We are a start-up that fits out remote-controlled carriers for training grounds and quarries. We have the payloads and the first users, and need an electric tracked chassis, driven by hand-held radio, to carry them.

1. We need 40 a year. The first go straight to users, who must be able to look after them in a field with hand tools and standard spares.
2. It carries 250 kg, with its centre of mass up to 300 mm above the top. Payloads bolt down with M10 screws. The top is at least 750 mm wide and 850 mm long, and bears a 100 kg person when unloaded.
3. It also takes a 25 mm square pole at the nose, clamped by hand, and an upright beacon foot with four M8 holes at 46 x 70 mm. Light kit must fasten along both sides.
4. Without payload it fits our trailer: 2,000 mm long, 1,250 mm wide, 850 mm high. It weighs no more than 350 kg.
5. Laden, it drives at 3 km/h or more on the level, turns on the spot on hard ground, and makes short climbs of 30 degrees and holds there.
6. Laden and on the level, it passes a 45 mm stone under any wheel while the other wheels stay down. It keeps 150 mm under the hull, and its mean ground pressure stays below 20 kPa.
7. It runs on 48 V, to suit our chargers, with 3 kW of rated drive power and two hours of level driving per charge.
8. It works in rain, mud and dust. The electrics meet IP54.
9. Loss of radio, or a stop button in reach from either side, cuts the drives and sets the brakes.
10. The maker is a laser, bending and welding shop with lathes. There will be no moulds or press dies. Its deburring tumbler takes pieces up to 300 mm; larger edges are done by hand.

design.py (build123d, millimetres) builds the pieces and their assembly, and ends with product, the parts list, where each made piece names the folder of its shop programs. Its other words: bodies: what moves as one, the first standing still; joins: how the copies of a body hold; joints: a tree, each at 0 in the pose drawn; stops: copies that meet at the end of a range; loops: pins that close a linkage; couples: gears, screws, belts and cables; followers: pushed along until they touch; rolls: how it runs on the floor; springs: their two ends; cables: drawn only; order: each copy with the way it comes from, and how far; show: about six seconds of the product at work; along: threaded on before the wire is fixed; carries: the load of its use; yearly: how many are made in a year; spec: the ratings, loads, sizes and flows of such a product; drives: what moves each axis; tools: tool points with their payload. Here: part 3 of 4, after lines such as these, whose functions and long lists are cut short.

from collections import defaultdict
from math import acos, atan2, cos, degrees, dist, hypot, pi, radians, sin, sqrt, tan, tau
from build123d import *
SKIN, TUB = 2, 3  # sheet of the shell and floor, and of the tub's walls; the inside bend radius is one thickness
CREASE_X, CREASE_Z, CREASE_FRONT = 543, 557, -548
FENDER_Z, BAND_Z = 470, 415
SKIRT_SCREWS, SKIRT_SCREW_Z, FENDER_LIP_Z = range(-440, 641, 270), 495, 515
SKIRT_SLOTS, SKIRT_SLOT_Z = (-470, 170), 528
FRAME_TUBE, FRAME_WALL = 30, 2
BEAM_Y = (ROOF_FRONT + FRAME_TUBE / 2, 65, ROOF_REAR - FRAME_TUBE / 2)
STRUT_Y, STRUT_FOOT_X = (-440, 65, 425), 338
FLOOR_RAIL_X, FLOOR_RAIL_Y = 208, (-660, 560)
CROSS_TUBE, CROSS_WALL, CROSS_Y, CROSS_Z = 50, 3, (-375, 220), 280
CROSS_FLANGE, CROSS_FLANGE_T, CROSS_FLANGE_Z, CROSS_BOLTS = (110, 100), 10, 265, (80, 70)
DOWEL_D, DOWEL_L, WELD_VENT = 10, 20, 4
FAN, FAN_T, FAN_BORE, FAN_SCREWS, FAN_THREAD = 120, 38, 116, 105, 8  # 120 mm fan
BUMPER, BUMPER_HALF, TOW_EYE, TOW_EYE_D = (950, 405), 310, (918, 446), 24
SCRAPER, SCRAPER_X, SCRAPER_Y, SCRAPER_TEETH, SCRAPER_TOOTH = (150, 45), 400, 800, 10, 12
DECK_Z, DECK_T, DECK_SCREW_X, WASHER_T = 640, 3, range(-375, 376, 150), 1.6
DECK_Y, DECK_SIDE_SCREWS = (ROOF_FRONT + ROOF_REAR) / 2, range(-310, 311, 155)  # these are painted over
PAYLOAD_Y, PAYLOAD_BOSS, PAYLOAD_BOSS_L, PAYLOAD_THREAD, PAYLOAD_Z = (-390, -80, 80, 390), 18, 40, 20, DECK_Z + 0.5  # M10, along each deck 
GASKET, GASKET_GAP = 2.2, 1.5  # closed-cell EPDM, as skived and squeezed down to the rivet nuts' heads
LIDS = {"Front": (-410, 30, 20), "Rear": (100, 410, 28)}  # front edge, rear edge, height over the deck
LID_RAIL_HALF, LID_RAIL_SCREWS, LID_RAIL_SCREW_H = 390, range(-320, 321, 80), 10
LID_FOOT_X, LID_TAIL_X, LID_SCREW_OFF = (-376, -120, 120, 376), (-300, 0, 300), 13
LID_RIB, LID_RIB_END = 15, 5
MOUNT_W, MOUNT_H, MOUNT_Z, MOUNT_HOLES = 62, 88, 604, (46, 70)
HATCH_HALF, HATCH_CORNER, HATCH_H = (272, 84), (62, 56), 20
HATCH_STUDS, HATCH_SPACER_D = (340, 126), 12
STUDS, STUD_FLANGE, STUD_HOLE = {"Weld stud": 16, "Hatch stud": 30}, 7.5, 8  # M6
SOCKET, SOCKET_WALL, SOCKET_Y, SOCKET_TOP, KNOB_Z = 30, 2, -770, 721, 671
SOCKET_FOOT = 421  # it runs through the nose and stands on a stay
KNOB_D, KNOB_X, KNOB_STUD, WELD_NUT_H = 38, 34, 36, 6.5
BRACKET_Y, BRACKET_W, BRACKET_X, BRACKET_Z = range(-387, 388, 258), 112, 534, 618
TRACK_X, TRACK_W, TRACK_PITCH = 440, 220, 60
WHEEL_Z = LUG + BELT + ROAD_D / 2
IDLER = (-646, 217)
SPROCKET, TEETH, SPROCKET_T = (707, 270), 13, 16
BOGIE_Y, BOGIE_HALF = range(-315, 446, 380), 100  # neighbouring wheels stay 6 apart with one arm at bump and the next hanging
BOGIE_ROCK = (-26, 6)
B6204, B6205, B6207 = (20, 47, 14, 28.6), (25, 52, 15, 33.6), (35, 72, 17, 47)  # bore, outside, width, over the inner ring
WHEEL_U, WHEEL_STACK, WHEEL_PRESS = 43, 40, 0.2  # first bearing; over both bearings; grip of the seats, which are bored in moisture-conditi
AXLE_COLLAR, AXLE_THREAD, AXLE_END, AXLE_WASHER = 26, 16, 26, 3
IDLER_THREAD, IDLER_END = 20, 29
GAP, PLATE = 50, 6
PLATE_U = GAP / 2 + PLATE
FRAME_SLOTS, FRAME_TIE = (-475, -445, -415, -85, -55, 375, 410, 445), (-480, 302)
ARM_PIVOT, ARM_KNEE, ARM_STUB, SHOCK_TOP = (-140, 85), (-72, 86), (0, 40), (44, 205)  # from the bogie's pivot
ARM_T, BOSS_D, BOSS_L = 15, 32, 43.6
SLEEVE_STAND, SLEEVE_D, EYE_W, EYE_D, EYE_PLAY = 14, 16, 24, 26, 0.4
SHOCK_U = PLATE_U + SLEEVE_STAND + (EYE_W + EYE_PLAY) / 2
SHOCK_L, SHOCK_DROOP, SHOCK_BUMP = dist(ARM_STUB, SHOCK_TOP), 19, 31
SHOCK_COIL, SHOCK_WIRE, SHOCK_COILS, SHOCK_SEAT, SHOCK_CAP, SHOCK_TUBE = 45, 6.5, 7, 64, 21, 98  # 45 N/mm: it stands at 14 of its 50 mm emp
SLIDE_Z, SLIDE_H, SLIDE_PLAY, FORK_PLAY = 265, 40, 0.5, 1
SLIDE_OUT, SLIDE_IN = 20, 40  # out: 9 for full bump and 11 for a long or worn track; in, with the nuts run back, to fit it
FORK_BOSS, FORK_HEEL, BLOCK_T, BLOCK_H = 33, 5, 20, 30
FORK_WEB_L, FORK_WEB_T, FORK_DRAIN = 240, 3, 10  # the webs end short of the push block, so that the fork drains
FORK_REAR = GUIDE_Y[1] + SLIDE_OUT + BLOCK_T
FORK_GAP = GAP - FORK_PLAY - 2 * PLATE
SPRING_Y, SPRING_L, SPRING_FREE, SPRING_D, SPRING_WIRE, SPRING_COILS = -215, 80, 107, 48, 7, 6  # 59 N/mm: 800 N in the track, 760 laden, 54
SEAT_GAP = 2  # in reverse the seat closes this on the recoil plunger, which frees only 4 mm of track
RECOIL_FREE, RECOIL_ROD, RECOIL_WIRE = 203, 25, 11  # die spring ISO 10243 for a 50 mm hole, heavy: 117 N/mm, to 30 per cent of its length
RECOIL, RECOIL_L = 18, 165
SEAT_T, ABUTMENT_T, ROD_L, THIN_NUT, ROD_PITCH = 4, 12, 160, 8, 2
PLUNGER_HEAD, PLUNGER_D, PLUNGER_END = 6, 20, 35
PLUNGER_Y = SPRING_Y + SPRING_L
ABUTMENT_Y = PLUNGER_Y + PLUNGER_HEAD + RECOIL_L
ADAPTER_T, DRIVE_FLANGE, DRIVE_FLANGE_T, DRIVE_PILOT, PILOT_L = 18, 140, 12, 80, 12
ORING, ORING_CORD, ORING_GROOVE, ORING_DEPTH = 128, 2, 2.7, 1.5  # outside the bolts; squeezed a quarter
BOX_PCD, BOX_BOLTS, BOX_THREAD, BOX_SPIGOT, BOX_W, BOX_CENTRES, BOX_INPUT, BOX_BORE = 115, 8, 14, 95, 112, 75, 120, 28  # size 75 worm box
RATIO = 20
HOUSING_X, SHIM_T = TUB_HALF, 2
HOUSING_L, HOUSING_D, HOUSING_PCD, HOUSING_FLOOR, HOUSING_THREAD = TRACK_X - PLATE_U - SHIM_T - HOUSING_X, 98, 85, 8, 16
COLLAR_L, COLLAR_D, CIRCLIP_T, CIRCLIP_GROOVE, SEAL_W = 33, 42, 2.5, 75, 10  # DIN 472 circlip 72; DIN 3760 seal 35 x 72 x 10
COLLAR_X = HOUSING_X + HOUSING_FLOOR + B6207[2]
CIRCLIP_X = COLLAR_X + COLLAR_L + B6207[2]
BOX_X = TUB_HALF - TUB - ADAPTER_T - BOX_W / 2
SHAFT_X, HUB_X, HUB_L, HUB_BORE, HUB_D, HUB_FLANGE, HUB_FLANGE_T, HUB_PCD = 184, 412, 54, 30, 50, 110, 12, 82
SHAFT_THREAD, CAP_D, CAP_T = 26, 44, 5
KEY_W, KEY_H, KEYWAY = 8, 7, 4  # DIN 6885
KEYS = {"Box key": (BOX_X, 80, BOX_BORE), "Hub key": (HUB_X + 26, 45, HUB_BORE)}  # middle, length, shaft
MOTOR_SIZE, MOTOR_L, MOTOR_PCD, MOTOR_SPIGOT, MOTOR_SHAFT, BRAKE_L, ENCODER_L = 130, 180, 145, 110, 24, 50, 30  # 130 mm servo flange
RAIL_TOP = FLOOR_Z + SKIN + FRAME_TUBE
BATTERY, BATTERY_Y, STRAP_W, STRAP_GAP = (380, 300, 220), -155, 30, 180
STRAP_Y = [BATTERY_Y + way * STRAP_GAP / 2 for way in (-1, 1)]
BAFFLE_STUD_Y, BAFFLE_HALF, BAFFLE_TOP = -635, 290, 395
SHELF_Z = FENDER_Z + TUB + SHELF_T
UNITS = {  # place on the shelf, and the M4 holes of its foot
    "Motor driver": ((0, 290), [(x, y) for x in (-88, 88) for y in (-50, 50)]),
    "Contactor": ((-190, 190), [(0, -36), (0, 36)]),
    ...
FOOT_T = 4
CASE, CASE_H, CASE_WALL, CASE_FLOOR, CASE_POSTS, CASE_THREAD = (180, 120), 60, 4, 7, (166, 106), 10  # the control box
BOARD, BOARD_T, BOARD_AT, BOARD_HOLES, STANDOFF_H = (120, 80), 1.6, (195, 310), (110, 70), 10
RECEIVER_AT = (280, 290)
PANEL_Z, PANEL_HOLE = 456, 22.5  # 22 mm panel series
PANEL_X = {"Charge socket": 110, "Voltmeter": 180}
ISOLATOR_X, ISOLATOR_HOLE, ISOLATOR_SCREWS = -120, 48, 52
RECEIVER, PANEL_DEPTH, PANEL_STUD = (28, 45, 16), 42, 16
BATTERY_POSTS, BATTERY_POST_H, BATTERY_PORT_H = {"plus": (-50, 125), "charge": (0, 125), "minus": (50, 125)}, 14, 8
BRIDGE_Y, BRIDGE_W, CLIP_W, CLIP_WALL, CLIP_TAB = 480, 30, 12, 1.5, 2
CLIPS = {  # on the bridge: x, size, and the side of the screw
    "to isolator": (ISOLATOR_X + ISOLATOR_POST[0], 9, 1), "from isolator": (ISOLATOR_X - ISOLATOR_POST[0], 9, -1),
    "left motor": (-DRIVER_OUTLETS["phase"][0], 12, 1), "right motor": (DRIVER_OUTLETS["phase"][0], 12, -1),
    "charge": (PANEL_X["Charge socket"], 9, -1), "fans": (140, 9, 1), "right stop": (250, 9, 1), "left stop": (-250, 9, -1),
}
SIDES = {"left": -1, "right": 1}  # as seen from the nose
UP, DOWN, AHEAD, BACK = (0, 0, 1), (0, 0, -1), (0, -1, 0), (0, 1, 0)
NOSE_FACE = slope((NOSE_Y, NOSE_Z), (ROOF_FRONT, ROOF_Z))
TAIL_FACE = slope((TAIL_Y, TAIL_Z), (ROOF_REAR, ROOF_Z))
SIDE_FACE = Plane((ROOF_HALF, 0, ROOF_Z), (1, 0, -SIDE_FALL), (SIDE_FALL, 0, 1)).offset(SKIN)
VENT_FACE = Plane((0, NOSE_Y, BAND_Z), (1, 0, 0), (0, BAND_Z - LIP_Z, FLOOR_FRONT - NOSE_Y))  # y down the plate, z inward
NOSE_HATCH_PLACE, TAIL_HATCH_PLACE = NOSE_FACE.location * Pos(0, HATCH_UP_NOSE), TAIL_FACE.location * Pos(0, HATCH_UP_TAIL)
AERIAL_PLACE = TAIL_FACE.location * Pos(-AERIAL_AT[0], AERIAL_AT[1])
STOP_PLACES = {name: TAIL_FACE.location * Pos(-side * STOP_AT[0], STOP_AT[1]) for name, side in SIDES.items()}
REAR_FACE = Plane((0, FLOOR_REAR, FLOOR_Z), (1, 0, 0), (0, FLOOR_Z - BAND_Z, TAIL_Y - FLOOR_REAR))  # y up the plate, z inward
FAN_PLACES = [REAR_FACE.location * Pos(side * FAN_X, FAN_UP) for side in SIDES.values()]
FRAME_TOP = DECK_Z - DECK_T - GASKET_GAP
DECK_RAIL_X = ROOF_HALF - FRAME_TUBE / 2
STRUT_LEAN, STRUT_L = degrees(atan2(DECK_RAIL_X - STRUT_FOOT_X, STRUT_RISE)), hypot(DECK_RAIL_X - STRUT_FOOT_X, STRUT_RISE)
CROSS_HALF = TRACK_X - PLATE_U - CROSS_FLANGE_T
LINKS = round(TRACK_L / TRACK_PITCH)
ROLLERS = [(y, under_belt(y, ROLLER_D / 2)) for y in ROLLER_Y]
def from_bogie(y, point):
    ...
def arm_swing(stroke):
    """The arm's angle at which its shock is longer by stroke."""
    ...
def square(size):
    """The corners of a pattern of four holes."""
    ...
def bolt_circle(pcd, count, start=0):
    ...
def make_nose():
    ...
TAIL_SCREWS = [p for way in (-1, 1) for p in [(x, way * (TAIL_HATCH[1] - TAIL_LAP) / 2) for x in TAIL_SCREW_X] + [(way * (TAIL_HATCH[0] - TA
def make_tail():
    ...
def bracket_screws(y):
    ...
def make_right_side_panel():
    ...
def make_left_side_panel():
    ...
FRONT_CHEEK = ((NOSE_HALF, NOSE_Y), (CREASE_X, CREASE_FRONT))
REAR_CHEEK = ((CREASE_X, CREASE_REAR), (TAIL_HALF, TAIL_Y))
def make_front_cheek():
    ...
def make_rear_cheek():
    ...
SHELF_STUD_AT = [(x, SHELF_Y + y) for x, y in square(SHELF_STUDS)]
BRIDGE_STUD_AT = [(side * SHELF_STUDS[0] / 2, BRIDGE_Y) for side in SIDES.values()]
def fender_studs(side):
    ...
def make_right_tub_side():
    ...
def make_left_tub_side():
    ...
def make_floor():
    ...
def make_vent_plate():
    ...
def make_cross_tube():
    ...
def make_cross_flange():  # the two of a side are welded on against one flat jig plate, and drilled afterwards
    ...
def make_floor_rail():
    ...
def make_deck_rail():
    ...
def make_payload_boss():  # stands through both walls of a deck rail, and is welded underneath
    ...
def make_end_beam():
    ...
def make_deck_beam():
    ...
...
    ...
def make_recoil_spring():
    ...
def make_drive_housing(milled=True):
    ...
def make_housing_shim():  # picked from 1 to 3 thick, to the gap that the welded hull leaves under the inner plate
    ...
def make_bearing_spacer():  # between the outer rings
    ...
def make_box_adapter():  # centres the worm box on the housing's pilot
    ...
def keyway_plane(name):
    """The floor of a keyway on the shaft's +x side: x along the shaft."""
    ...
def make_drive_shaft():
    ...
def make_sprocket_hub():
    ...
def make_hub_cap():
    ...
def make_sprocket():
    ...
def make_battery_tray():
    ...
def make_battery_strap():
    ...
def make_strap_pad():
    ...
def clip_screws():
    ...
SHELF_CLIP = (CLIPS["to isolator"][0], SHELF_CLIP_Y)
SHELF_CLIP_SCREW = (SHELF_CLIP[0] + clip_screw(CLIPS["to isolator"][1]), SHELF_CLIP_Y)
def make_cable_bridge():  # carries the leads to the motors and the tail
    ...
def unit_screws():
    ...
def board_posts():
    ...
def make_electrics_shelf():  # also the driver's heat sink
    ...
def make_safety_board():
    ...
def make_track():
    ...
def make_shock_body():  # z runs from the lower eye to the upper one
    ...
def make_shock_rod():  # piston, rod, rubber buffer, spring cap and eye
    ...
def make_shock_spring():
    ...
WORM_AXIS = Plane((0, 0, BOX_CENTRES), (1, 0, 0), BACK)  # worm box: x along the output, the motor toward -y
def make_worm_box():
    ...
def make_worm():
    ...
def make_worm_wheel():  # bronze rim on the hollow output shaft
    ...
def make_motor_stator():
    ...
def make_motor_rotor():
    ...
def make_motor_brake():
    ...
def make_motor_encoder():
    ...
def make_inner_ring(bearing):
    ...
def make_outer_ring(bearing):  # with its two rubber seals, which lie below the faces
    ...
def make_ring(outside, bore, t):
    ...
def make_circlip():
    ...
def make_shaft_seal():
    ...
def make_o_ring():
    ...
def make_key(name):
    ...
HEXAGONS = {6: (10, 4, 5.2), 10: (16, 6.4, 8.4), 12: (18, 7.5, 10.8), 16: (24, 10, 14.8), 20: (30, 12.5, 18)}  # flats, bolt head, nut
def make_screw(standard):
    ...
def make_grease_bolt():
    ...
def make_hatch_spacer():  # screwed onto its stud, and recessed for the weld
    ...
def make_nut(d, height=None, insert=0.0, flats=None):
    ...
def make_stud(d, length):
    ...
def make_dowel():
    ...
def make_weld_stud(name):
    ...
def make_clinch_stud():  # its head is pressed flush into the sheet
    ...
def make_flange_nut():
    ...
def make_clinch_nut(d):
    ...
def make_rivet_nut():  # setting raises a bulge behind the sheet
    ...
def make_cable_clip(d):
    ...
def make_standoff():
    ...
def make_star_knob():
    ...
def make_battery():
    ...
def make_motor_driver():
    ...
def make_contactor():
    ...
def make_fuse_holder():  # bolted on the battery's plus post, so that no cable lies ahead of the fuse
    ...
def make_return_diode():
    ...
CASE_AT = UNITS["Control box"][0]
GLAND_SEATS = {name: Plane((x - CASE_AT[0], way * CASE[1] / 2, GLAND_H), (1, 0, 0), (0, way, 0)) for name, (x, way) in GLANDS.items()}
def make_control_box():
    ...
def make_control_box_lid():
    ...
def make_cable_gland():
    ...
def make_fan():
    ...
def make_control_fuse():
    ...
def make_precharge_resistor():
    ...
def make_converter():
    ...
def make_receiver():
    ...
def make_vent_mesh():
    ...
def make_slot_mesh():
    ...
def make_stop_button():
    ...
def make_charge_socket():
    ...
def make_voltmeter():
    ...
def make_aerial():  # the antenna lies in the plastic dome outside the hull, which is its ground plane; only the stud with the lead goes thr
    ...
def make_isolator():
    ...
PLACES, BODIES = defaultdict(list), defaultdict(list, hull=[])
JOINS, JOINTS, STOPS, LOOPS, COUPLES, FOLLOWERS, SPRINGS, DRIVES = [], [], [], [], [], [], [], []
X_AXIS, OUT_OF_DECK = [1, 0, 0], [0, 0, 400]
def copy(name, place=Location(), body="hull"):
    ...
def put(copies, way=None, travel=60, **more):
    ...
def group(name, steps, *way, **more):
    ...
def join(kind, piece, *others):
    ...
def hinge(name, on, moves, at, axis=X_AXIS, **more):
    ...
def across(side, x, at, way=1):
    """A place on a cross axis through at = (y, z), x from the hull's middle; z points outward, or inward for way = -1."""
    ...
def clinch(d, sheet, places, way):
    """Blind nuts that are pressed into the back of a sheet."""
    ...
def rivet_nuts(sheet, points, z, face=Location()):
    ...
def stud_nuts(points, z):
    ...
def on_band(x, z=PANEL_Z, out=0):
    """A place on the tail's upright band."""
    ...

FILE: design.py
def hull_weldment():  # MIG welded and painted as one; the seams that show are ground
    floor, vent = copy("Floor"), copy("Vent plate", VENT_FACE.location)
    nose, tail = copy("Nose"), copy("Tail")
    tubes = [copy("Cross tube", Pos(0, y, CROSS_Z)) for y in CROSS_Y]
    beams = [copy(name, Pos(0, y, FRAME_TOP - FRAME_TUBE / 2) * Rot(0, 0, turn)) for name, y, turn in zip(("End beam", "Deck beam", "End beam"), BEAM_Y, (0, 0, 180))]
    rails = [copy("Floor rail", Pos(side * FLOOR_RAIL_X, 0, RAIL_TOP - FRAME_TUBE / 2)) for side in SIDES.values()]
    join("weld", floor, *rails)
    frame_nuts = [rivet_nuts(beam, [(x, y) for x in DECK_SCREW_X], FRAME_TOP) for beam, y in zip(beams, BEAM_Y)]
    walls, frames, skins, corners = [], [], [], []
    for (name, side), floor_rail in zip(SIDES.items(), rails):
        out, turn = (side, 0, 0), Rot(0, 0, 90 - 90 * side)
        wall, panel = copy(f"{name.title()} tub side"), copy(f"{name.title()} side panel")
        flanges = [copy("Cross flange", across(side, CROSS_HALF, (y, CROSS_FLANGE_Z))) for y in CROSS_Y]
        struts = [copy("Deck strut", Pos(side * STRUT_FOOT_X, y, FENDER_Z + TUB) * turn * Rot(0, STRUT_LEAN, 0)) for y in STRUT_Y]
        rail = copy("Deck rail", Pos(side * DECK_RAIL_X, DECK_Y, FRAME_TOP - FRAME_TUBE / 2) * Rot(0, 0, 90 * side))
        bosses = [copy("Payload boss", Pos(*p, PAYLOAD_Z)) for p in PAYLOAD_AT if side * p[0] > 0]
        scraper = copy("Mud scraper", Pos(side * SCRAPER_X, SCRAPER_Y, FENDER_Z))
        join("weld", wall, floor, vent, nose, tail, scraper, *tubes, *struts)
        join("weld", rail, panel, *struts, *beams, *bosses)
        join("weld", panel, nose, tail)
        join("glue", panel, wall)  # seam sealer along the skirt's screwed lap
        for tube, flange in zip(tubes, flanges):
            join("weld", tube, flange)
        for piece, (a, b), end in (("Front cheek", FRONT_CHEEK, nose), ("Rear cheek", REAR_CHEEK, tail)):
            run = Vector(side * (b[0] - a[0]), b[1] - a[1])
            face = Plane((side * a[0], a[1], FENDER_Z), run, run.cross(Vector(UP)))
            facet = copy(piece, face.offset(side * SKIN / 2).location)
            join("weld", facet, wall, panel, end)
            corners.append(put(facet, face.z_dir * side))
        skirt_nuts = clinch(6, wall, [across(side, CREASE_X - TUB, (y, SKIRT_SCREW_Z), -1) for y in SKIRT_SCREWS], (-side, 0, 0))
        pressed = [copy("Clinch stud", Pos(*p, FENDER_Z)) for p in fender_studs(side)]
        welded = [copy("Weld stud", Pos(side * FLOOR_RAIL_X, y, RAIL_TOP) * Rot(180, 0, 0)) for y in (BAFFLE_STUD_Y, *STRAP_Y)]
        join("press", wall, *pressed)
        join("weld", floor_rail, *welded)
        walls += [put(welded, UP, 5), *group(f"{name} wall", [put(wall), put(scraper, DOWN), skirt_nuts, put(pressed, DOWN, 25)], out)]
        frame_nuts.append(rivet_nuts(rail, [p for p in DECK_EDGE_SCREWS if side * p[0] > 0], FRAME_TOP))
        frames += [put(flanges, out), put(struts, UP), *group(f"{name} deck rail", [put(rail), put(bosses, UP)], UP)]
        behind = [Pos(0, y) * turn * SIDE_FACE.location * Pos(*at, -SKIN) * Rot(180, 0, 0) for y in BRACKET_Y for at in bracket_screws(0)]
        skins += group(f"{name} flank", [put(panel), clinch(5, panel, behind, (-side * SIDE_FACE.z_dir.X, 0, -SIDE_FACE.z_dir.Z))], out, 200)
    join("weld", nose, beams[0], vent)
    join("weld", tail, beams[-1], floor)
    join("weld", vent, floor)
    socket, stay = (copy(name, Pos(0, SOCKET_Y, SOCKET_FOOT)) for name in ("Mast socket", "Socket stay"))
    nut = copy("Weld nut", across(1, SOCKET / 2, (SOCKET_Y, KNOB_Z)))
    plate = copy("Mounting plate", Pos(0, SOCKET_Y - SOCKET / 2, MOUNT_Z) * Rot(90, 0, 0))
    join("weld", socket, nose, nut, stay, plate)
    join("weld", stay, nose)
    bar, lugs = copy("Bumper bar", Pos(0, *BUMPER)), [copy("Bumper lug", Pos(side * (BUMPER_HALF + PLATE / 2), 0)) for side in SIDES.values()]
    for lug in lugs:
        join("weld", lug, tail, bar)
    frame_nuts.append(rivet_nuts(tail, TAIL_SCREWS, 0, TAIL_HATCH_PLACE))
    isolator_nuts = clinch(4, tail, [on_band(ISOLATOR_X + x, PANEL_Z + z, -SKIN) * Rot(180, 0, 0) for x, z in square(ISOLATOR_SCREWS)], AHEAD)
    return [put(floor), put(rails, UP), *walls, put(vent, -VENT_FACE.z_dir), put(tubes, X_AXIS, 2 * CROSS_HALF), *frames, put(beams, UP), *skins,
            *group("nose", [put(nose), put(stay, BACK), put(socket, UP, 140), put(nut, X_AXIS), put(plate, AHEAD)], AHEAD, 400), *group("tail", [put(tail), isolator_nuts], BACK, 450),
            *corners, put(lugs, BACK), put(bar, BACK), *frame_nuts]


def hull_fittings():
    mesh = copy("Vent mesh", VENT_FACE.offset(TUB).location)
    join("glue", mesh, "Vent plate-1")
    to_deck = [[0, 130, 0], [0, 0, 110], [0, 290, 0], OUT_OF_DECK]
    steps = [put(mesh, path=[list(VENT_FACE.z_dir * 25), *to_deck]), put(copy("Baffle"), path=[[0, 0, 17], *to_deck]),
             stud_nuts([(side * FLOOR_RAIL_X, BAFFLE_STUD_Y) for side in SIDES.values()], RAIL_TOP + SKIN)]
    for name, side in SIDES.items():
        screens = [copy("Slot mesh", across(side, CREASE_X, (y, SKIRT_SLOT_Z), -1)) for y in SKIRT_SLOTS]
        join("glue", f"{name.title()} side panel-1", *screens)
        steps.append(put(screens, path=[[-side * 100, 0, 0], [0, 150, 0], [-side * 200, 0, 0], OUT_OF_DECK]))
        turn = Rot(0, 0, 90 - 90 * side)
        way = (side * SIDE_FACE.z_dir.X, 0, SIDE_FACE.z_dir.Z)
        places = [Pos(0, y) * turn for y in BRACKET_Y]
        steps += [put([copy("Side bracket", p) for p in places], way),
                  put([copy("Button screw M5x8", p * SIDE_FACE.location * Pos(*at, SKIN)) for p in places for at in bracket_screws(0)], way, 15),
                  put([copy("Button screw M6x10", across(side, CREASE_X + SKIN, (y, SKIRT_SCREW_Z))) for y in SKIRT_SCREWS], (side, 0, 0), 20)]
    panel = [(name, on_band(x)) for name, x in PANEL_X.items()] + [("Stop button", place) for place in STOP_PLACES.values()] + [("Aerial", AERIAL_PLACE)]
    for name, place in panel:
        way, to_hatch = Plane(place).z_dir, TAIL_HATCH_PLACE.position - place.position
        nut = copy("Panel nut", place * Pos(0, 0, -SKIN) * Rot(180, 0, 0))
        steps += [put(copy(name, place), way), put(nut, path=[list(-way * PANEL_DEPTH), [to_hatch.X, to_hatch.Y, 0], OUT_OF_DECK])]
    return steps + [put(copy("Isolator", on_band(ISOLATOR_X)), BACK),
                    put([copy("Cap screw M4x10", on_band(ISOLATOR_X + x, PANEL_Z + z, FOOT_T)) for x, z in square(ISOLATOR_SCREWS)], BACK, 15)]


def bearing(size, place, fixed, turning, inner_turns=False):
    inner, outer = (turning, fixed) if inner_turns else (fixed, turning)
    return [copy(f"Bearing {size} inner ring", place, inner), copy(f"Bearing {size} outer ring", place, outer)]


def drive(name, side):
    out, inward, shaft_body, rotor_body = (side, 0, 0), (-side, 0, 0), f"{name} sprocket", f"{name} rotor"
    on_axis = lambda x: across(side, x, SPROCKET)
    housing, shaft = copy("Drive housing", on_axis(HOUSING_X)), copy("Drive shaft", on_axis(SHAFT_X), shaft_body)
    near, far = (bearing(6207, on_axis(x), "hull", shaft_body, True) for x in (COLLAR_X - B6207[2], COLLAR_X + COLLAR_L))
    seal = copy("Shaft seal", on_axis(HOUSING_X + HOUSING_L - SEAL_W - 1.5))
    clip = copy("Circlip", on_axis(CIRCLIP_X))
    keys = [copy(key, on_axis(SHAFT_X) * keyway_plane(key).location, shaft_body) for key in KEYS]
    join("press", shaft, near[0], far[0])
    join("press", housing, seal)
    join("snap", housing, clip)
    cartridge = [put(housing), *group(f"{name} shaft", [put(shaft), put(near, inward, 170), put(copy("Bearing spacer", on_axis(COLLAR_X)), out, 130), put(far, out, 100)], out, 240),
                 put(clip, out, 80), put(seal, out, 80), put(keys, BACK, 10), put(copy("O-ring", on_axis(HOUSING_X + ORING_DEPTH - ORING_CORD / 2)), inward, 150)]

    centre = Pos(side * BOX_X, *SPROCKET)
    box = [copy("Worm box", centre), copy("Worm", centre, rotor_body), copy("Worm wheel", centre, shaft_body)]
    flange = centre * WORM_AXIS.offset(-BOX_INPUT).location
    motor = [copy("Motor stator", flange), copy("Motor rotor", flange, rotor_body), copy("Motor brake", flange), copy("Motor encoder", flange)]
    out_of_tail = [0, 0, 500]
    steps = [*group(f"{name} cartridge", cartridge, out, 160),
             put(copy("Box adapter", on_axis(BOX_X + BOX_W / 2)), path=[[-side * 140, 0, 0], out_of_tail]),
             put(box, path=[[-side * 130, 0, 0], out_of_tail]),  # it hangs on the shaft while its screws are started
             put([copy("Cap screw M8x45", on_axis(HOUSING_X + DRIVE_FLANGE_T) * Pos(p)) for p in bolt_circle(BOX_PCD, BOX_BOLTS)], out, 50),
             put(motor, path=[[0, -60, 0], [-side * BOX_X, 0, 0], [0, 250, 0], out_of_tail]),
             put([copy("Cap screw M8x25", flange * Pos(*p, -12) * Rot(180, 0, 0)) for p in bolt_circle(MOTOR_PCD, 4, 45)], path=[[0, -295, 0], OUT_OF_DECK]),
             put(copy("Housing shim", on_axis(HOUSING_X + HOUSING_L)), out, 80)]

    sprocket = copy("Sprocket", Pos(side * TRACK_X, *SPROCKET), shaft_body)
    hub = [put(copy("Sprocket hub", on_axis(HUB_X), shaft_body), out), put(sprocket, out),
           *(put([copy(piece, on_axis(TRACK_X + SPROCKET_T / 2 + x) * Pos(p), shaft_body) for p in bolt_circle(HUB_PCD, 4, 45)], out, 35)
             for piece, x in (("Washer M10", 0), ("Hex bolt M10x30", 2))),  # class 10.9 at 65 N m: their friction holds six times the rated torque, and 2.6 times the peak
           put(copy("Hub cap", on_axis(HUB_X + HUB_L), shaft_body), out), put(copy("Hex bolt M12x25", on_axis(HUB_X + HUB_L + CAP_T), shaft_body), out, 30)]
    hinge(f"{name} drive", "hull", shaft_body, (side * TRACK_X, *SPROCKET))
    hinge(f"{name} motor", "hull", rotor_body, flange.position, BACK)
    COUPLES.append({"follows": f"{name} motor", "drive": f"{name} drive", "ratio": RATIO, "between": box[1:], "unit": True})
    # 9.5 N m rated and 24 peak at 1,500 rpm, through 20:1 at 80 per cent
    DRIVES.append({"joint": f"{name} drive", "by": motor[:2], "rated": 150, "peak": 380, "speed": 450, "brake": True})
    return steps, hub, sprocket

def running_gear(name, side, sprocket, track):
    out, inward = Vector(side, 0, 0), Vector(-side, 0, 0)
    at_u = lambda u, point, way=1: across(side, TRACK_X + u, point, way)
    plate_at = lambda u, point=(0, 0): Pos(side * (TRACK_X + u), *point)
    pin_screws = lambda points, way, body="hull": put([copy("Hex bolt M10x20", at_u(way * PLATE_U, p, way), body) for p in points], out * way, 25)
    grease_bolt = lambda point, body="hull": put(copy("Grease bolt", at_u(PLATE_U, point), body), out, 25)

    def mount_wheel(kind, label, point, way, carrier):
        """A wheel with two bearings and their spacer, and its washer and lock nut."""
        body, big = f"{name} {label}", kind == "Idler wheel"
        width, size, nut = (B6205[2], 6205, IDLER_THREAD) if big else (B6204[2], 6204, AXLE_THREAD)
        seat = lambda u: at_u(way * (WHEEL_U + u), point, way)
        disc = copy(kind, seat(WHEEL_STACK / 2), body)
        first, second = bearing(size, seat(0), carrier, body), bearing(size, seat(WHEEL_STACK - width), carrier, body)
        join("press", disc, first[1], second[1])
        between = copy("Idler spacer" if big else "Wheel spacer", seat(width), carrier)
        hinge(body, carrier, body, seat(WHEEL_STACK / 2).position)
        COUPLES.append({"follows": body, "drive": f"{name} drive", "between": [disc, sprocket], "belt": track})
        behind = [] if big else [put(copy("Wheel spacer", at_u(way * PLATE_U, point, way), carrier), out * way, 80)]
        return [*behind, *group(body, [put(disc), put(first, out * -way, 20), put(between, out * way, 30), put(second, out * way, 20)], out * way, 75),
                put(copy(f"Washer M{nut}", seat(WHEEL_STACK), carrier), out * way, 35), put(copy(f"Lock nut M{nut}", seat(WHEEL_STACK + AXLE_WASHER), carrier), out * way, 30)]

    def suspension(k, y):
        arm_body, bogie_body, rod_body, tube_body = (f"{name} {part} {k}" for part in ("arm", "bogie", "shock rod", "shock tube"))
        pivot, middle, stub_at, top = (from_bogie(y, p) for p in (ARM_PIVOT, (0, 0), ARM_STUB, SHOCK_TOP))
        arm, stub = copy("Swing arm", plate_at(0, middle), arm_body), copy("Shock stub", at_u(PLATE_U, stub_at), arm_body)
        bosses = [copy("Arm boss", at_u(0, p), arm_body) for p in (pivot, middle)]
        bushes = {way: [copy("Bush", at_u(way * BOSS_L / 2, p, way), arm_body) for p in (pivot, middle)] for way in (1, -1)}
        join("weld", arm, stub, *bosses)
        for boss, *pair in zip(bosses, *bushes.values()):
            join("press", boss, *pair)
        arm_steps = [put(arm), put(bosses, out), put(stub, out), put(bushes[1], out, 25), put(bushes[-1], inward, 25),
                     put([copy("Pivot pin", at_u(0, pivot)), copy("Pivot pin", at_u(0, middle), bogie_body)], out)]
        axles = [(y + way * BOGIE_HALF, WHEEL_Z) for way in (-1, 1)]
        cheeks = [copy("Bogie plate", plate_at(way * (PLATE_U - PLATE / 2), middle), bogie_body) for way in (-1, 1)]
        steps = [put(cheeks[0]), put([copy("Wheel axle", at_u(0, p), bogie_body) for p in axles], out, 90), *group(arm_body, arm_steps, out), put(cheeks[1], out, 90),
                 grease_bolt(middle, bogie_body), pin_screws([middle], -1, bogie_body)]
        for n, point in enumerate(axles):
            for way, half in ((1, "outer"), (-1, "inner")):
                steps += mount_wheel("Road wheel", f"{half} wheel {2 * k - 1 + n}", point, way, bogie_body)

        lower, upper = (Vector(side * (TRACK_X + SHOCK_U), *p) for p in (stub_at, top))
        strut = Plane(lower, X_AXIS, upper - lower)
        shock = [copy("Shock body", strut.location, tube_body), copy("Shock rod", strut.location, rod_body), copy("Shock spring", strut.offset(SHOCK_SEAT).location, rod_body)]
        eyes, face = ((stub_at, arm_body), (top, "hull")), PLATE_U + SLEEVE_STAND + EYE_W + EYE_PLAY
        # Class 10.9 at 65 N m: a sleeve stays on its foot up to 5.4 kN in the shock, whose spring gives 2.3 at the buffer
        fit_shock = [put([copy("Shock sleeve", at_u(PLATE_U, p), body) for p, body in eyes], out), put(shock, out),
                     put([copy("Washer M10", at_u(face, p), body) for p, body in eyes], out), put([copy("Hex bolt M10x60", at_u(face + 2, p), body) for p, body in eyes], out, 75)]
        swing = [arm_swing(SHOCK_DROOP), arm_swing(-SHOCK_BUMP)]
        hinge(arm_body, "hull", arm_body, (side * TRACK_X, *pivot), range=swing, holds_by="load")  # it rests between the ground and its shock's spring
        hinge(bogie_body, arm_body, bogie_body, (side * TRACK_X, *middle), range=list(BOGIE_ROCK), holds_by="load",
              after={arm_body: swing[1]})  # on the ground a bogie rocks as its arm rises, and the track bends with it
        hinge(rod_body, "hull", rod_body, upper)
        JOINTS.append({"name": tube_body, "type": "slide", "on": rod_body, "moves": tube_body, "at": list(lower), "axis": list(strut.z_dir), "range": [-SHOCK_DROOP, SHOCK_BUMP]})
        LOOPS.append({"between": [tube_body, arm_body], "at": list(lower), "axis": X_AXIS})
        SPRINGS.append({"copy": shock[2], "from": [tube_body, list(strut.offset(SHOCK_SEAT).origin)], "to": [rod_body, list(strut.offset(SHOCK_L - SHOCK_CAP).origin)]})
        STOPS.extend({"joint": arm_body, "at": end, "between": shock[:2]} for end in swing)
        STOPS.extend({"joint": bogie_body, "at": end, "between": [cheeks[1], stub]} for end in BOGIE_ROCK)
        return [*group(bogie_body, steps, DOWN, 120), grease_bolt(pivot), pin_screws([pivot], -1)], fit_shock

    # Tensioner: the nuts on the rod load the tension spring, which pushes the fork ahead and follows the suspension. It stands on the caged recoil spring,
    # which bears the track's pull in reverse without moving, and yields to a stone.
    fork_body, nuts_body, seat_body, plunger_body = (f"{name} {part}" for part in ("fork", "adjuster", "take-up", "recoil"))
    on_rod = lambda y, way=1: Plane((side * TRACK_X, y, SLIDE_Z), X_AXIS, (0, way, 0)).location
    forks = [copy("Fork plate", plate_at(way * (FORK_GAP + PLATE) / 2), fork_body) for way in (-1, 1)]
    boss, push = copy("Fork boss", at_u(0, IDLER), fork_body), copy("Push block", on_rod(FORK_REAR - BLOCK_T), fork_body)
    web_y = FORK_REAR - BLOCK_T - FORK_DRAIN - FORK_WEB_L / 2
    webs = [copy("Fork web", plate_at(0, (web_y, SLIDE_Z + way * (BLOCK_H - FORK_WEB_T) / 2)), fork_body) for way in (-1, 1)]
    for plate in forks:
        join("weld", plate, boss, push, *webs)
    adjuster = SPRING_Y - SEAT_T - HEXAGONS[16][2]
    locks = [copy("Thin nut M16", on_rod(FORK_REAR), fork_body), copy("Thin nut M16", on_rod(adjuster, -1), nuts_body)]
    nut, seat, spring = copy("Nut M16", on_rod(adjuster), nuts_body), copy("Spring seat", on_rod(SPRING_Y), seat_body), copy("Tension spring", on_rod(SPRING_Y), plunger_body)
    tensioner = [put(forks[0]), put(boss, out), put(push, out), put(webs, out), put(forks[1], out), put(copy("Tension rod", on_rod(FORK_REAR - BLOCK_T, -1), fork_body), BACK),
                 *(put(piece, BACK, ROD_L) for piece in (*locks, nut, seat, spring))]
    plunger, recoil = copy("Recoil plunger", on_rod(PLUNGER_Y), plunger_body), copy("Recoil spring", on_rod(PLUNGER_Y + PLUNGER_HEAD), plunger_body)
    abutment, washer = copy("Abutment", on_rod(ABUTMENT_Y)), copy("Washer M16", on_rod(ABUTMENT_Y + ABUTMENT_T), plunger_body)
    keeper = copy("Lock nut M16", on_rod(ABUTMENT_Y + ABUTMENT_T + AXLE_WASHER), plunger_body)
    cage = [put(plunger), *(put(piece, BACK, 240) for piece in (recoil, abutment, washer, keeper))]
    guides = [copy("Slide guide", Pos(side * TRACK_X, GUIDE_MID, z)) for z in GUIDE_Z]
    run_back, run_up = (travel / ROD_PITCH * 360 for travel in (adjuster - 2 * THIN_NUT - FORK_REAR, -SEAT_GAP - RECOIL))
    along_rod = {"at": list(on_rod(SPRING_Y).position), "axis": list(AHEAD)}
    JOINTS.extend([{"name": f"{name} tensioner", "type": "slide", "on": "hull", "moves": fork_body, **along_rod, "range": [-SLIDE_IN, SLIDE_OUT], "after": {nuts_body: run_back}},
                   {"name": nuts_body, "type": "screw", "on": fork_body, "moves": nuts_body, **along_rod, "pitch": ROD_PITCH, "range": [run_up, run_back]},
                   {"name": seat_body, "type": "slide", "on": "hull", "moves": seat_body, **along_rod, "range": [-SEAT_GAP - RECOIL, SPRING_FREE - SPRING_L]},
                   {"name": plunger_body, "type": "slide", "on": "hull", "moves": plunger_body, **along_rod, "range": [-RECOIL, 0]}])
    STOPS.extend({"joint": joint, "at": end, "between": pair} for joint, end, pair in (
        (f"{name} tensioner", -SLIDE_IN, [forks[1], guides[0]]), (f"{name} tensioner", SLIDE_OUT, [forks[1], guides[1]]), (nuts_body, run_back, locks),
        (plunger_body, -RECOIL, [plunger, abutment]), (plunger_body, 0, [washer, abutment])))
    FOLLOWERS.extend([{"joint": seat_body, "between": [seat, nut], "toward": 1},  # with the nuts run back it stops where the spring is relaxed
                      {"joint": plunger_body, "between": [plunger, seat], "toward": 1}])
    SPRINGS.extend([{"copy": spring, "from": [seat_body, list(on_rod(SPRING_Y).position)], "to": [plunger_body, list(on_rod(PLUNGER_Y).position)]},
                    {"copy": recoil, "from": [plunger_body, list(on_rod(PLUNGER_Y + PLUNGER_HEAD).position)], "to": ["hull", list(on_rod(ABUTMENT_Y).position)]}])

    ties = [FRAME_TIE] + [from_bogie(y, SHOCK_TOP) for y in BOGIE_Y]
    steps = [put(copy("Inner plate", plate_at(PLATE / 2 - PLATE_U))), put([copy("Pivot pin", at_u(0, p)) for p in ties], out), pin_screws(ties, -1),
             put([copy("Wheel axle", at_u(0, p)) for p in ROLLERS], out, 90), *group(plunger_body, cage, out, 80),
             put(guides, out), *group(fork_body, tensioner, out, 80), put(copy("Outer plate", plate_at(PLATE_U - PLATE / 2)), out, 90), pin_screws(ties[:1], 1)]
    for k, point in enumerate(ROLLERS, 1):
        for way, half in ((1, "outer"), (-1, "inner")):
            steps += mount_wheel("Roller", f"{half} roller {k}", point, way, "hull")
    for k, y in enumerate(BOGIE_Y, 1):
        steps += [step for part in suspension(k, y) for step in part]
    steps.append(put(copy("Idler axle", at_u(0, IDLER), fork_body), out, 160))
    for way, half in ((1, "outer"), (-1, "inner")):
        steps += mount_wheel("Idler wheel", f"{half} idler", IDLER, way, fork_body)
    dowels = [copy("Dowel", across(side, CROSS_HALF + (CROSS_FLANGE_T - DOWEL_L) / 2, (y, CROSS_FLANGE_Z))) for y in CROSS_Y]
    for dowel in dowels:
        join("press", dowel, dowel.replace("Dowel", "Cross flange"))
    return [put(dowels, out, 25), *group(f"{name} side frame", steps, out, 240),
            put([copy("Cap screw M10x16", at_u(-GAP / 2, p)) for p in CROSS_BOLT_AT], out, 90),
            put([copy("Button screw M6x20", at_u(-GAP / 2, SPROCKET) * Pos(p)) for p in bolt_circle(HOUSING_PCD, 4, 45)], out, 20)]


def electrics():
    clips = [copy(f"Cable clip {d}", Pos(x, BRIDGE_Y, SHELF_Z) * Rot(0, 0, 90 - 90 * way)) for x, d, way in CLIPS.values()]
    bridge = [put(copy("Cable bridge", Pos(0, 0, SHELF_Z))), put(clips, UP), put([copy("Button screw M4x8", Pos(*p, SHELF_Z + CLIP_TAB)) for p in clip_screws()], UP, 12)]
    steps = [put(copy("Battery tray", Pos(0, BATTERY_Y, RAIL_TOP)), path=[[0, 0, 150], [0, -120, 0], OUT_OF_DECK]),
             put([copy("Fan", place * Pos(0, 0, SKIN)) for place in FAN_PLACES], path=[[0, -80, 0], OUT_OF_DECK]),
             put([copy("Button screw M4x8", place * Pos(p) * Rot(180, 0, 0)) for place in FAN_PLACES for p in square(FAN_SCREWS)], -REAR_FACE.z_dir, 12),
             *group("bridge", bridge, path=[[0, 0, 100], [0, -100, 0], OUT_OF_DECK]),
             *(put(copy("Flange nut", Pos(x, y, SHELF_Z)), path=[[0, 0, 25], [-x / 4, 0, 0], [0, -200, 0], OUT_OF_DECK]) for x, y in BRIDGE_STUD_AT)]
    shelf, units = copy("Electrics shelf", Pos(0, 0, SHELF_Z)), {name: copy(name, Pos(*at, SHELF_Z)) for name, (at, _) in UNITS.items()}
    case, floor = Pos(*CASE_AT, SHELF_Z), SHELF_Z + CASE_FLOOR
    receiver = copy("Receiver", Pos(*RECEIVER_AT, floor))
    join("glue", receiver, units["Control box"])  # foam tape
    in_case = [put(units.pop("Control box")), *(put(copy("Cable gland", case * seat.location), seat.z_dir, 10) for seat in GLAND_SEATS.values()), put(receiver, UP),
               put([copy("Standoff", Pos(*p, floor)) for p in board_posts()], UP, 70), put(copy("Safety board", Pos(*BOARD_AT, floor + STANDOFF_H)), UP),
               put([copy("Cap screw M3x6", Pos(*p, floor + STANDOFF_H + BOARD_T)) for p in board_posts()], UP), put(copy("Control box lid", case * Pos(0, 0, CASE_H)), UP),
               put([copy("Cap screw M4x10", case * Pos(*p, CASE_H + CASE_WALL)) for p in square(CASE_POSTS)], UP, 15)]
    on_shelf = [put(shelf), put(units.values(), UP), *group("control box", in_case, UP), put([copy("Cap screw M4x10", Pos(*p, SHELF_Z + FOOT_T)) for p in unit_screws()], UP, 15),
                put(copy("Cable clip 9", Pos(*SHELF_CLIP, SHELF_Z)), UP), put(copy("Button screw M4x8", Pos(*SHELF_CLIP_SCREW, SHELF_Z + CLIP_TAB)), UP, 12)]
    return [*steps, *group("electrics", on_shelf, UP, 250), stud_nuts(SHELF_STUD_AT, SHELF_Z)]


def battery_post(name):
    return Vector(*BATTERY_POSTS[name], BATTERY[2] + (BATTERY_PORT_H if name == "charge" else BATTERY_POST_H)) + (0, BATTERY_Y, RAIL_TOP + SKIN)


def battery():  # it goes in last, and lifts straight out through the front lid's opening
    tray_z = RAIL_TOP + SKIN
    steps = [put(copy("Battery", Pos(0, BATTERY_Y, tray_z)), UP, 450)]
    for k, y in enumerate(STRAP_Y, 1):
        strap, pad = copy("Battery strap", Pos(0, y, tray_z)), copy("Strap pad", Pos(0, y, tray_z + BATTERY[2] + GASKET_GAP - GASKET))
        join("glue", pad, strap)
        steps += group(f"strap {k}", [put(strap), put(pad, DOWN, 240)], UP, 450)
    return [*steps, stud_nuts([(side * FLOOR_RAIL_X, y) for side in SIDES.values() for y in STRAP_Y], tray_z + SKIN),
            put(copy("Fuse holder", Pos(battery_post("plus"))), UP, 250), put(copy("Cap screw M8x12", Pos(battery_post("plus") + (0, 0, 3))), UP, 250)]


def nose_hatch():  # no fixing shows outside: its nuts are reached through the front lid, and nothing under it needs service
    face, way = NOSE_HATCH_PLACE, NOSE_FACE.z_dir
    hatch = copy("Hatch", face)
    welded = [copy("Hatch stud", face * Pos(*p, HATCH_H - SKIN)) for p in square(HATCH_STUDS)]
    spacers = [copy("Hatch spacer", face * Pos(p)) for p in square(HATCH_STUDS)]
    join("weld", hatch, *welded)
    return [put(copy("Hatch gasket", face), way), *group("hatch", [put(hatch), put(welded, -way), put(spacers, -way)], way),
            put([copy("Flange nut", face * Pos(*p, -SKIN) * Rot(180, 0, 0)) for p in square(HATCH_STUDS)], path=[list(-way * 40), [0, 420, 0], OUT_OF_DECK])]


def tail_hatch():  # closed once the wiring is done
    face, way = TAIL_HATCH_PLACE, TAIL_FACE.z_dir
    return [put(copy("Tail gasket", face), way), put(copy("Tail hatch", face * Pos(0, 0, GASKET_GAP)), way),
            put([copy("Button screw M6x16", face * Pos(*p, GASKET_GAP + DECK_T)) for p in TAIL_SCREWS], way, 20)]


def decking():
    plate = copy("Deck", Pos(0, 0, DECK_Z - DECK_T))
    lid_nuts = rivet_nuts(plate, [p for name in LIDS for row in lid_screws(name) for p in row], DECK_Z)
    rows = (("Washer M6", DECK_CROSS_SCREWS, 0), ("Button screw M6x20", DECK_CROSS_SCREWS, WASHER_T), ("Painted screw M6x16", DECK_EDGE_SCREWS, 0))
    return [put(copy("Deck gasket", Pos(0, 0, FRAME_TOP)), UP), *group("deck", [put(plate), lid_nuts], UP),
            *(put([copy(name, Pos(*p, DECK_Z + z)) for p in points], UP, 25) for name, points, z in rows)]


def covers():
    steps = []
    for name, (front, _, top) in LIDS.items():
        on_deck = Pos(0, 0, DECK_Z)
        tray = copy(f"{name} lid", on_deck)
        built = [put(tray), clinch(4, tray, [Pos(x, front + SKIN, DECK_Z + LID_RAIL_SCREW_H) * Rot(-90, 0, 0) for x in LID_RAIL_SCREWS], BACK)]
        ribs = [copy(f"{name} lid rib", Pos(x, 0, DECK_Z + top - SKIN - LID_RIB / 2)) for x in LID_FOOT_X[1:-1]]
        built.append(put(ribs, DOWN))
        join("weld", tray, *ribs)
        built += [put(copy(f"{name} lid rail", on_deck), AHEAD),
                  put([copy("Button screw M4x8", Pos(x, front - SKIN, DECK_Z + LID_RAIL_SCREW_H) * Rot(90, 0, 0)) for x in LID_RAIL_SCREWS], AHEAD, 12)]
        steps += [put(copy(f"{name} lid gasket", on_deck), UP), *group(f"{name.lower()} lid", built, UP),
                  put([copy("Button screw M6x16", Pos(*p, DECK_Z + GASKET_GAP + SKIN)) for row in lid_screws(name) for p in row], UP, 20)]
    knob_at = across(1, KNOB_X, (SOCKET_Y, KNOB_Z))
    steps.append(put([copy("Star knob", knob_at, "knob"), copy("Knob stud", knob_at, "knob")], X_AXIS, 40))
    tip, pitch = KNOB_X - KNOB_STUD, 1.25
    reach, off = ((tip - x) / pitch * 360 for x in (SOCKET_WALL - SOCKET / 2, SOCKET / 2 + WELD_NUT_H + pitch))  # to the far wall; out of the nut
    JOINTS.append({"name": "mast clamp", "type": "screw", "on": "hull", "moves": "knob", "at": list(knob_at.position), "axis": [-1, 0, 0], "pitch": pitch, "range": [off, reach], "comes_out": True})
    STOPS.append({"joint": "mast clamp", "at": reach, "between": ["Knob stud-1", "Mast socket-1"]})
    return steps


ORDER = hull_weldment() + hull_fittings()
for side_name, side_sign in SIDES.items():
    drive_steps, hub_steps, sprocket_copy = drive(side_name, side_sign)
    track_copy = copy("Track", Pos(side_sign * TRACK_X, 0, 0))
    ORDER += [*drive_steps, *running_gear(side_name, side_sign, sprocket_copy, track_copy), *hub_steps]
    ORDER.append(put(track_copy, in_place="wound"))  # the endless track is levered over its wheels with the idler drawn back
ORDER += nose_hatch() + electrics() + decking() + battery() + tail_hatch() + covers()

# Every screw that has no lock nut is set in medium threadlocker, which also seals it; those of the lids and the tail hatch have a nylon patch, and the knob is left dry.
SCREWS = {f"{kind} M{size}": f"{standard} M{size}" for kind, standard, sizes in (
    ("Button screw", "ISO7380", ("4x8", "5x8", "6x10", "6x16", "6x20")), ("Painted screw", "ISO7380", ("6x16",)),
    ("Cap screw", "ISO4762", ("3x6", "4x10", "8x12", "8x25", "8x45", "10x16")), ("Hex bolt", "ISO4017", ("10x20", "10x30", "10x60", "12x25"))) for size in sizes}


def placed(name, piece):
    return [place * piece for place in PLACES[name]]


def screws(name):
    return placed(name, make_screw(SCREWS[name]))


if __name__ == "__main__":
    assembly = Compound(children=[
        *placed("Floor", make_floor()),  # Floor
        *placed("Left tub side", make_left_tub_side()),  # Left tub side
        *placed("Right tub side", make_right_tub_side()),  # Right tub side
        *placed("Vent plate", make_vent_plate()),  # Vent plate
        *placed("Floor rail", make_floor_rail()),  # Floor rail
        *placed("Cross tube", make_cross_tube()),  # Cross tube
        *placed("Cross flange", make_cross_flange()),  # Cross flange
        *placed("Deck strut", make_deck_strut()),  # Deck strut
        *placed("Deck rail", make_deck_rail()),  # Deck rail
        *placed("Deck beam", make_deck_beam()),  # Deck beam
        *placed("End beam", make_end_beam()),  # End beam
        *placed("Left side panel", make_left_side_panel()),  # Left side panel
        *placed("Right side panel", make_right_side_panel()),  # Right side panel
        *placed("Nose", make_nose()),  # Nose
        *placed("Tail", make_tail()),  # Tail
        *placed("Front cheek", make_front_cheek()),  # Front cheek
        *placed("Rear cheek", make_rear_cheek()),  # Rear cheek
        *placed("Mast socket", make_mast_socket()),  # Mast socket
        *placed("Socket stay", make_socket_stay()),  # Socket stay
        *placed("Payload boss", make_payload_boss()),  # Payload boss
        *placed("Bumper lug", make_bumper_lug()),  # Bumper lug
        *placed("Bumper bar", make_bumper_bar()),  # Bumper bar
        *placed("Mud scraper", make_mud_scraper()),  # Mud scraper
        *placed("Baffle", make_baffle()),  # Baffle
        *placed("Side bracket", make_side_bracket()),  # Side bracket
        *placed("Hatch", make_hatch()),  # Hatch
        *placed("Hatch gasket", make_hatch_gasket()),  # Hatch gasket
        *placed("Tail hatch", make_tail_hatch()),  # Tail hatch
        *placed("Tail gasket", make_tail_gasket()),  # Tail gasket
        *placed("Deck", make_deck()),  # Deck
        *placed("Deck gasket", make_deck_gasket()),  # Deck gasket
        *placed("Front lid", make_front_lid()),  # Front lid
        *placed("Rear lid", make_rear_lid()),  # Rear lid
        *placed("Front lid rib", make_front_lid_rib()),  # Front lid rib
        *placed("Rear lid rib", make_rear_lid_rib()),  # Rear lid rib
        *placed("Front lid rail", make_front_lid_rail()),  # Front lid rail
        *placed("Rear lid rail", make_rear_lid_rail()),  # Rear lid rail
        *placed("Front lid gasket", make_front_lid_gasket()),  # Front lid gasket
        *placed("Rear lid gasket", make_rear_lid_gasket()),  # Rear lid gasket
        *placed("Mounting plate", make_mounting_plate()),  # Mounting plate
        *placed("Inner plate", make_inner_plate()),  # Inner plate
        *placed("Outer plate", make_outer_plate()),  # Outer plate
        *placed("Swing arm", make_swing_arm()),  # Swing arm
        *placed("Arm boss", make_arm_boss()),  # Arm boss
        *placed("Bush", make_bush()),  # Bush
        *placed("Pivot pin", make_pivot_pin()),  # Pivot pin
        *placed("Shock stub", make_shock_stub()),  # Shock stub
        *placed("Shock sleeve", make_shock_sleeve()),  # Shock sleeve
        *placed("Bogie plate", make_bogie_plate()),  # Bogie plate
        *placed("Wheel axle", make_wheel_axle()),  # Wheel axle
        *placed("Idler axle", make_idler_axle()),  # Idler axle
        *placed("Wheel spacer", make_wheel_spacer()),  # Wheel spacer
        *placed("Idler spacer", make_idler_spacer()),  # Idler spacer
        *placed("Road wheel", make_road_wheel()),  # Road wheel
        *placed("Idler wheel", make_idler_wheel()),  # Idler wheel
        *placed("Roller", make_roller()),  # Roller
        *placed("Fork plate", make_fork_plate()),  # Fork plate
        *placed("Fork web", make_fork_web()),  # Fork web
        *placed("Fork boss", make_fork_boss()),  # Fork boss
        *placed("Push block", make_push_block()),  # Push block
        *placed("Slide guide", make_slide_guide()),  # Slide guide
        *placed("Abutment", make_abutment()),  # Abutment
        *placed("Spring seat", make_spring_seat()),  # Spring seat
        *placed("Tension spring", make_tension_spring()),  # Tension spring
        *placed("Recoil plunger", make_recoil_plunger()),  # Recoil plunger
        *placed("Recoil spring", make_recoil_spring()),  # Recoil spring
        *placed("Drive housing", make_drive_housing()),  # Drive housing
        *placed("Housing shim", make_housing_shim()),  # Housing shim
        *placed("Bearing spacer", make_bearing_spacer()),  # Bearing spacer
        *placed("Box adapter", make_box_adapter()),  # Box adapter
        *placed("Drive shaft", make_drive_shaft()),  # Drive shaft
        *placed("Sprocket hub", make_sprocket_hub()),  # Sprocket hub
        *placed("Hub cap", make_hub_cap()),  # Hub cap
        *placed("Sprocket", make_sprocket()),  # Sprocket
        *placed("Battery tray", make_battery_tray()),  # Battery tray
        *placed("Battery strap", make_battery_strap()),  # Battery strap
        *placed("Strap pad", make_strap_pad()),  # Strap pad
        *placed("Cable bridge", make_cable_bridge()),  # Cable bridge
        *placed("Electrics shelf", make_electrics_shelf()),  # Electrics shelf
        *placed("Safety board", make_safety_board()),  # Safety board
        *placed("Track", make_track()),  # Track
        *placed("Shock body", make_shock_body()),  # Shock body
        *placed("Shock rod", make_shock_rod()),  # Shock rod
        *placed("Shock spring", make_shock_spring()),  # Shock spring
        *placed("Worm box", make_worm_box()),  # Worm box
        *placed("Worm", make_worm()),  # Worm
        *placed("Worm wheel", make_worm_wheel()),  # Worm wheel
        *placed("Motor stator", make_motor_stator()),  # Motor stator
        *placed("Motor rotor", make_motor_rotor()),  # Motor rotor
        *placed("Motor brake", make_motor_brake()),  # Motor brake
        *placed("Motor encoder", make_motor_encoder()),  # Motor encoder
        *placed("Circlip", make_circlip()),  # Circlip
        *placed("Shaft seal", make_shaft_seal()),  # Shaft seal
        *placed("O-ring", make_o_ring()),  # O-ring
        *placed("Clinch nut M4", make_clinch_nut(4)),  # Clinch nut M4
        *placed("Clinch nut M5", make_clinch_nut(5)),  # Clinch nut M5
        *placed("Clinch nut M6", make_clinch_nut(6)),  # Clinch nut M6
        *placed("Rivet nut", make_rivet_nut()),  # Rivet nut
        *placed("Cable clip 9", make_cable_clip(9)),  # Cable clip 9
        *placed("Cable clip 12", make_cable_clip(12)),  # Cable clip 12
        *placed("Standoff", make_standoff()),  # Standoff
        *placed("Star knob", make_star_knob()),  # Star knob
        *placed("Battery", make_battery()),  # Battery
        *placed("Motor driver", make_motor_driver()),  # Motor driver
        *placed("Contactor", make_contactor()),  # Contactor
        *placed("Fuse holder", make_fuse_holder()),  # Fuse holder
        *placed("Control fuse", make_control_fuse()),  # Control fuse
        *placed("Precharge fuse", make_control_fuse()),  # Precharge fuse
        *placed("Precharge resistor", make_precharge_resistor()),  # Precharge resistor
        *placed("Converter", make_converter()),  # Converter
        *placed("Return diode", make_return_diode()),  # Return diode
        *placed("Control box", make_control_box()),  # Control box
        *placed("Control box lid", make_control_box_lid()),  # Control box lid
        *placed("Cable gland", make_cable_gland()),  # Cable gland
        *placed("Fan", make_fan()),  # Fan
        *placed("Receiver", make_receiver()),  # Receiver
        *placed("Vent mesh", make_vent_mesh()),  # Vent mesh
        *placed("Slot mesh", make_slot_mesh()),  # Slot mesh
        *placed("Stop button", make_stop_button()),  # Stop button
        *placed("Charge socket", make_charge_socket()),  # Charge socket
        *placed("Voltmeter", make_voltmeter()),  # Voltmeter
        *placed("Aerial", make_aerial()),  # Aerial
        *placed("Isolator", make_isolator()),  # Isolator
        *placed("Bearing 6204 inner ring", make_inner_ring(B6204)),  # Bearing 6204 inner ring
        *placed("Bearing 6204 outer ring", make_outer_ring(B6204)),  # Bearing 6204 outer ring
        *placed("Bearing 6205 inner ring", make_inner_ring(B6205)),  # Bearing 6205 inner ring
        *placed("Bearing 6205 outer ring", make_outer_ring(B6205)),  # Bearing 6205 outer ring
        *placed("Bearing 6207 inner ring", make_inner_ring(B6207)),  # Bearing 6207 inner ring
        *placed("Bearing 6207 outer ring", make_outer_ring(B6207)),  # Bearing 6207 outer ring
        *placed("Box key", make_key("Box key")),  # Box key
        *placed("Hub key", make_key("Hub key")),  # Hub key
        *placed("Knob stud", make_stud(8, KNOB_STUD)),  # Knob stud
        *placed("Weld stud", make_weld_stud("Weld stud")),  # Weld stud
        *placed("Clinch stud", make_clinch_stud()),  # Clinch stud
        *placed("Hatch stud", make_weld_stud("Hatch stud")),  # Hatch stud
        *placed("Hatch spacer", make_hatch_spacer()),  # Hatch spacer
        *placed("Tension rod", make_stud(16, ROD_L)),  # Tension rod
        *placed("Weld nut", make_nut(8, WELD_NUT_H, flats=14)),  # Weld nut
        *placed("Panel nut", make_nut(22, 6, flats=27)),  # Panel nut
        *placed("Nut M16", make_nut(16)),  # Nut M16
        *placed("Thin nut M16", make_nut(16, THIN_NUT)),  # Thin nut M16
        *placed("Grease bolt", make_grease_bolt()),  # Grease bolt
        *placed("Flange nut", make_flange_nut()),  # Flange nut
        *placed("Lock nut M16", make_nut(16, insert=4.3)),  # Lock nut M16
        *placed("Lock nut M20", make_nut(20, insert=4.8)),  # Lock nut M20
        *placed("Washer M6", make_ring(12, 6.4, WASHER_T)),  # Washer M6
        *placed("Washer M10", make_ring(20, 10.5, 2)),  # Washer M10
        *placed("Washer M16", make_ring(30, 17, AXLE_WASHER)),  # Washer M16
        *placed("Washer M20", make_ring(37, 21, AXLE_WASHER)),  # Washer M20
        *placed("Dowel", make_dowel()),  # Dowel
        *screws("Button screw M4x8"),  # Button screw M4x8
        *screws("Button screw M5x8"),  # Button screw M5x8

        *screws("Button screw M6x10"),  # Button screw M6x10
        *screws("Button screw M6x16"),  # Button screw M6x16
        *screws("Button screw M6x20"),  # Button screw M6x20
        *screws("Painted screw M6x16"),  # Painted screw M6x16
        *screws("Cap screw M3x6"),  # Cap screw M3x6
        *screws("Cap screw M4x10"),  # Cap screw M4x10
        *screws("Cap screw M8x12"),  # Cap screw M8x12
        *screws("Cap screw M8x25"),  # Cap screw M8x25
        *screws("Cap screw M8x45"),  # Cap screw M8x45
        *screws("Cap screw M10x16"),  # Cap screw M10x16
        *screws("Hex bolt M10x20"),  # Hex bolt M10x20
        *screws("Hex bolt M10x30"),  # Hex bolt M10x30
        *screws("Hex bolt M10x60"),  # Hex bolt M10x60
        *screws("Hex bolt M12x25"),  # Hex bolt M12x25
    ])

SAND, CREAM, DARK = "#b9b079 paint", "#e4dcbc plastic", "#3c4040 paint"
S235, S355, C45 = "mild steel S235", "structural steel S355", "steel C45"
MADE = [  # material, finish, pieces
    (S235, SAND, ["Floor", "Left tub side", "Right tub side", "Vent plate", "Floor rail", "Cross tube", "Cross flange", "Deck strut", "Deck rail", "Deck beam", "End beam",
                  "Left side panel", "Right side panel", "Nose", "Tail", "Front cheek", "Rear cheek", "Mast socket", "Socket stay", "Side bracket", "Hatch", "Deck", "Front lid", "Rear lid",
                  "Payload boss", "Bumper lug", "Bumper bar", "Mud scraper", "Mounting plate"]),
    (S235, DARK, ["Front lid rail", "Rear lid rail", "Battery strap"]),
    (S355, SAND, ["Inner plate", "Outer plate", "Front lid rib", "Rear lid rib"]),
    (S355, DARK, ["Swing arm", "Arm boss", "Shock stub", "Bogie plate", "Fork plate", "Fork web", "Fork boss", "Push block"]),
    (S355, "zinc steel", ["Slide guide", "Abutment", "Housing shim"]),
    (C45, "zinc steel", ["Pivot pin", "Wheel axle", "Recoil plunger", "Idler axle", "Wheel spacer", "Idler spacer", "Spring seat", "Sprocket hub", "Hub cap"]),
    ("aluminium 6061-T6", SAND, ["Drive housing"]),
    ("aluminium 5052-H32", "aluminium", ["Baffle", "Battery tray"]),
    ("aluminium 5052-H32", SAND, ["Tail hatch"]),
    ("alloy steel 42CrMo4", "blackened steel", ["Drive shaft", "Shock sleeve"]),  # from bar that is sold hardened and tempered
    ("wear steel 450 HB", "#c9a227 paint", ["Sprocket"]),
    ("spring steel", "blackened steel", ["Tension spring"]),
    ("phosphor bronze", "bronze", ["Bush"]),
    ("PA6", CREAM, ["Road wheel", "Idler wheel", "Roller"]),
    ("aluminium 6061-T6", "aluminium", ["Box adapter", "Bearing spacer", "Electrics shelf", "Cable bridge"]),
    ("foam", "black foam", ["Hatch gasket", "Tail gasket", "Deck gasket", "Front lid gasket", "Rear lid gasket", "Strap pad"]),  # closed-cell EPDM
    ("FR4", "green", ["Safety board"]),
]


def thread(male, d, pitch, start, end):
    return {"male": male, "d": d, "pitch": pitch, "from": list(start), "to": list(end)}


def bought(name, material, finish, grams, *threads):
    return {"bought": name, "material": material, "finish": finish, "grams": grams, **({"threads": list(threads)} if threads else {})}


SHOCK = "coil-over shock absorber 190 x 50 with 16 mm bushed eyes, 45 N/mm, spring preloaded 1 mm at full droop, with bump buffer"
WORM_BOX = "worm gearbox NMRV 075, 20:1, 28 mm hollow output, 130 mm motor flange"
MOTOR = "brushless motor 48 V 1500 W 1500 rpm, 130 mm flange, with Hall sensors, encoder and 48 V spring brake of 20 N m, IP65"
KNOB = "star knob 38 mm with M8 stud"
PANEL_THREAD = thread(True, 22, 1, (0, 0, 0), (0, 0, -PANEL_STUD))
BOX_THREADS = [thread(False, 8, 1.25, (way * BOX_W / 2, *p), (way * (BOX_W / 2 - BOX_THREAD), *p)) for way in (-1, 1) for p in bolt_circle(BOX_PCD, BOX_BOLTS)]
BOX_THREADS += [thread(False, 8, 1.25, *(WORM_AXIS.from_local_coords((*p, z - BOX_INPUT)) for z in (0, 14))) for p in bolt_circle(MOTOR_PCD, 4, 45)]
BOUGHT = {
    "Track": bought(f"endless rubber track {TRACK_W} x {TRACK_PITCH} x {LINKS}, steel cords and core bars", "rubber", "#2c2f36 rubber", 30000),
    "Shock body": bought(SHOCK, "steel", "black paint", 330),
    "Shock rod": bought(SHOCK, "steel", "chrome", 210),
    "Shock spring": bought(SHOCK, "spring steel", "chrome", 220),
    "Recoil spring": bought(f"die spring ISO 10243 {GAP} x {RECOIL_ROD} x {RECOIL_FREE}, heavy, 117 N/mm", "spring steel", "#a3261f paint", 1100),
    "Worm box": bought(WORM_BOX, "aluminium", "#3f6390 paint", 5200, *BOX_THREADS),
    "Worm": bought(WORM_BOX, "steel", "steel", 1300),
    "Worm wheel": bought(WORM_BOX, "bronze", "bronze", 2500),
    "Motor stator": bought(MOTOR, "aluminium", "black paint", 6800),
    "Motor rotor": bought(MOTOR, "steel", "steel", 3200),
    "Motor brake": bought(MOTOR, "steel", "black paint", 1800),
    "Motor encoder": bought(MOTOR, "plastic", "dark grey plastic", 200),
    **{f"Bearing {size} {race} ring": bought(f"ball bearing {size}-2RS", "steel", "steel", grams)
       for size, *rings in ((6204, 36, 70), (6205, 46, 82), (6207, 100, 190)) for race, grams in zip(("inner", "outer"), rings)},
    "Circlip": {**bought("circlip DIN 472 72 x 2.5", "spring steel", "blackened steel", 18), "flexible": True},
    "Shaft seal": bought("radial shaft seal DIN 3760 35 x 72 x 10 NBR", "rubber NBR", "black rubber", 38),
    **{name: bought(f"parallel key DIN 6885 A {KEY_W} x {KEY_H} x {length}", "steel", "steel", round(0.43 * length)) for name, (_, length, _) in KEYS.items()},
    "Star knob": bought(KNOB, "PA6", "black plastic", 14),
    "Knob stud": bought(KNOB, "steel", "zinc steel", 16, thread(True, 8, 1.25, (0, 0, 0), (0, 0, -KNOB_STUD))),
    "Weld nut": bought("weld nut DIN 929 M8", "steel", SAND, 6, thread(False, 8, 1.25, (0, 0, 0), (0, 0, WELD_NUT_H))),
    **{name: bought(f"weld stud ISO 13918 M6 x {length}", "steel", "steel", round(0.2 * length), thread(True, 6, 1, (0, 0, -1), (0, 0, -length))) for name, length in STUDS.items()},
    "Hatch spacer": bought(f"threaded spacer M6, {HATCH_SPACER_D} x {HATCH_H - SKIN}", "aluminium", "aluminium", 4, thread(False, 6, 1, (0, 0, 0), (0, 0, HATCH_H - SKIN - 3))),
    "Grease bolt": bought("hollow hexagon bolt M10 x 20, class 8.8, with flush grease nipple DIN 3405", "steel", "zinc steel", 22, thread(True, 10, 1.5, (0, 0, 0), (0, 0, -20))),
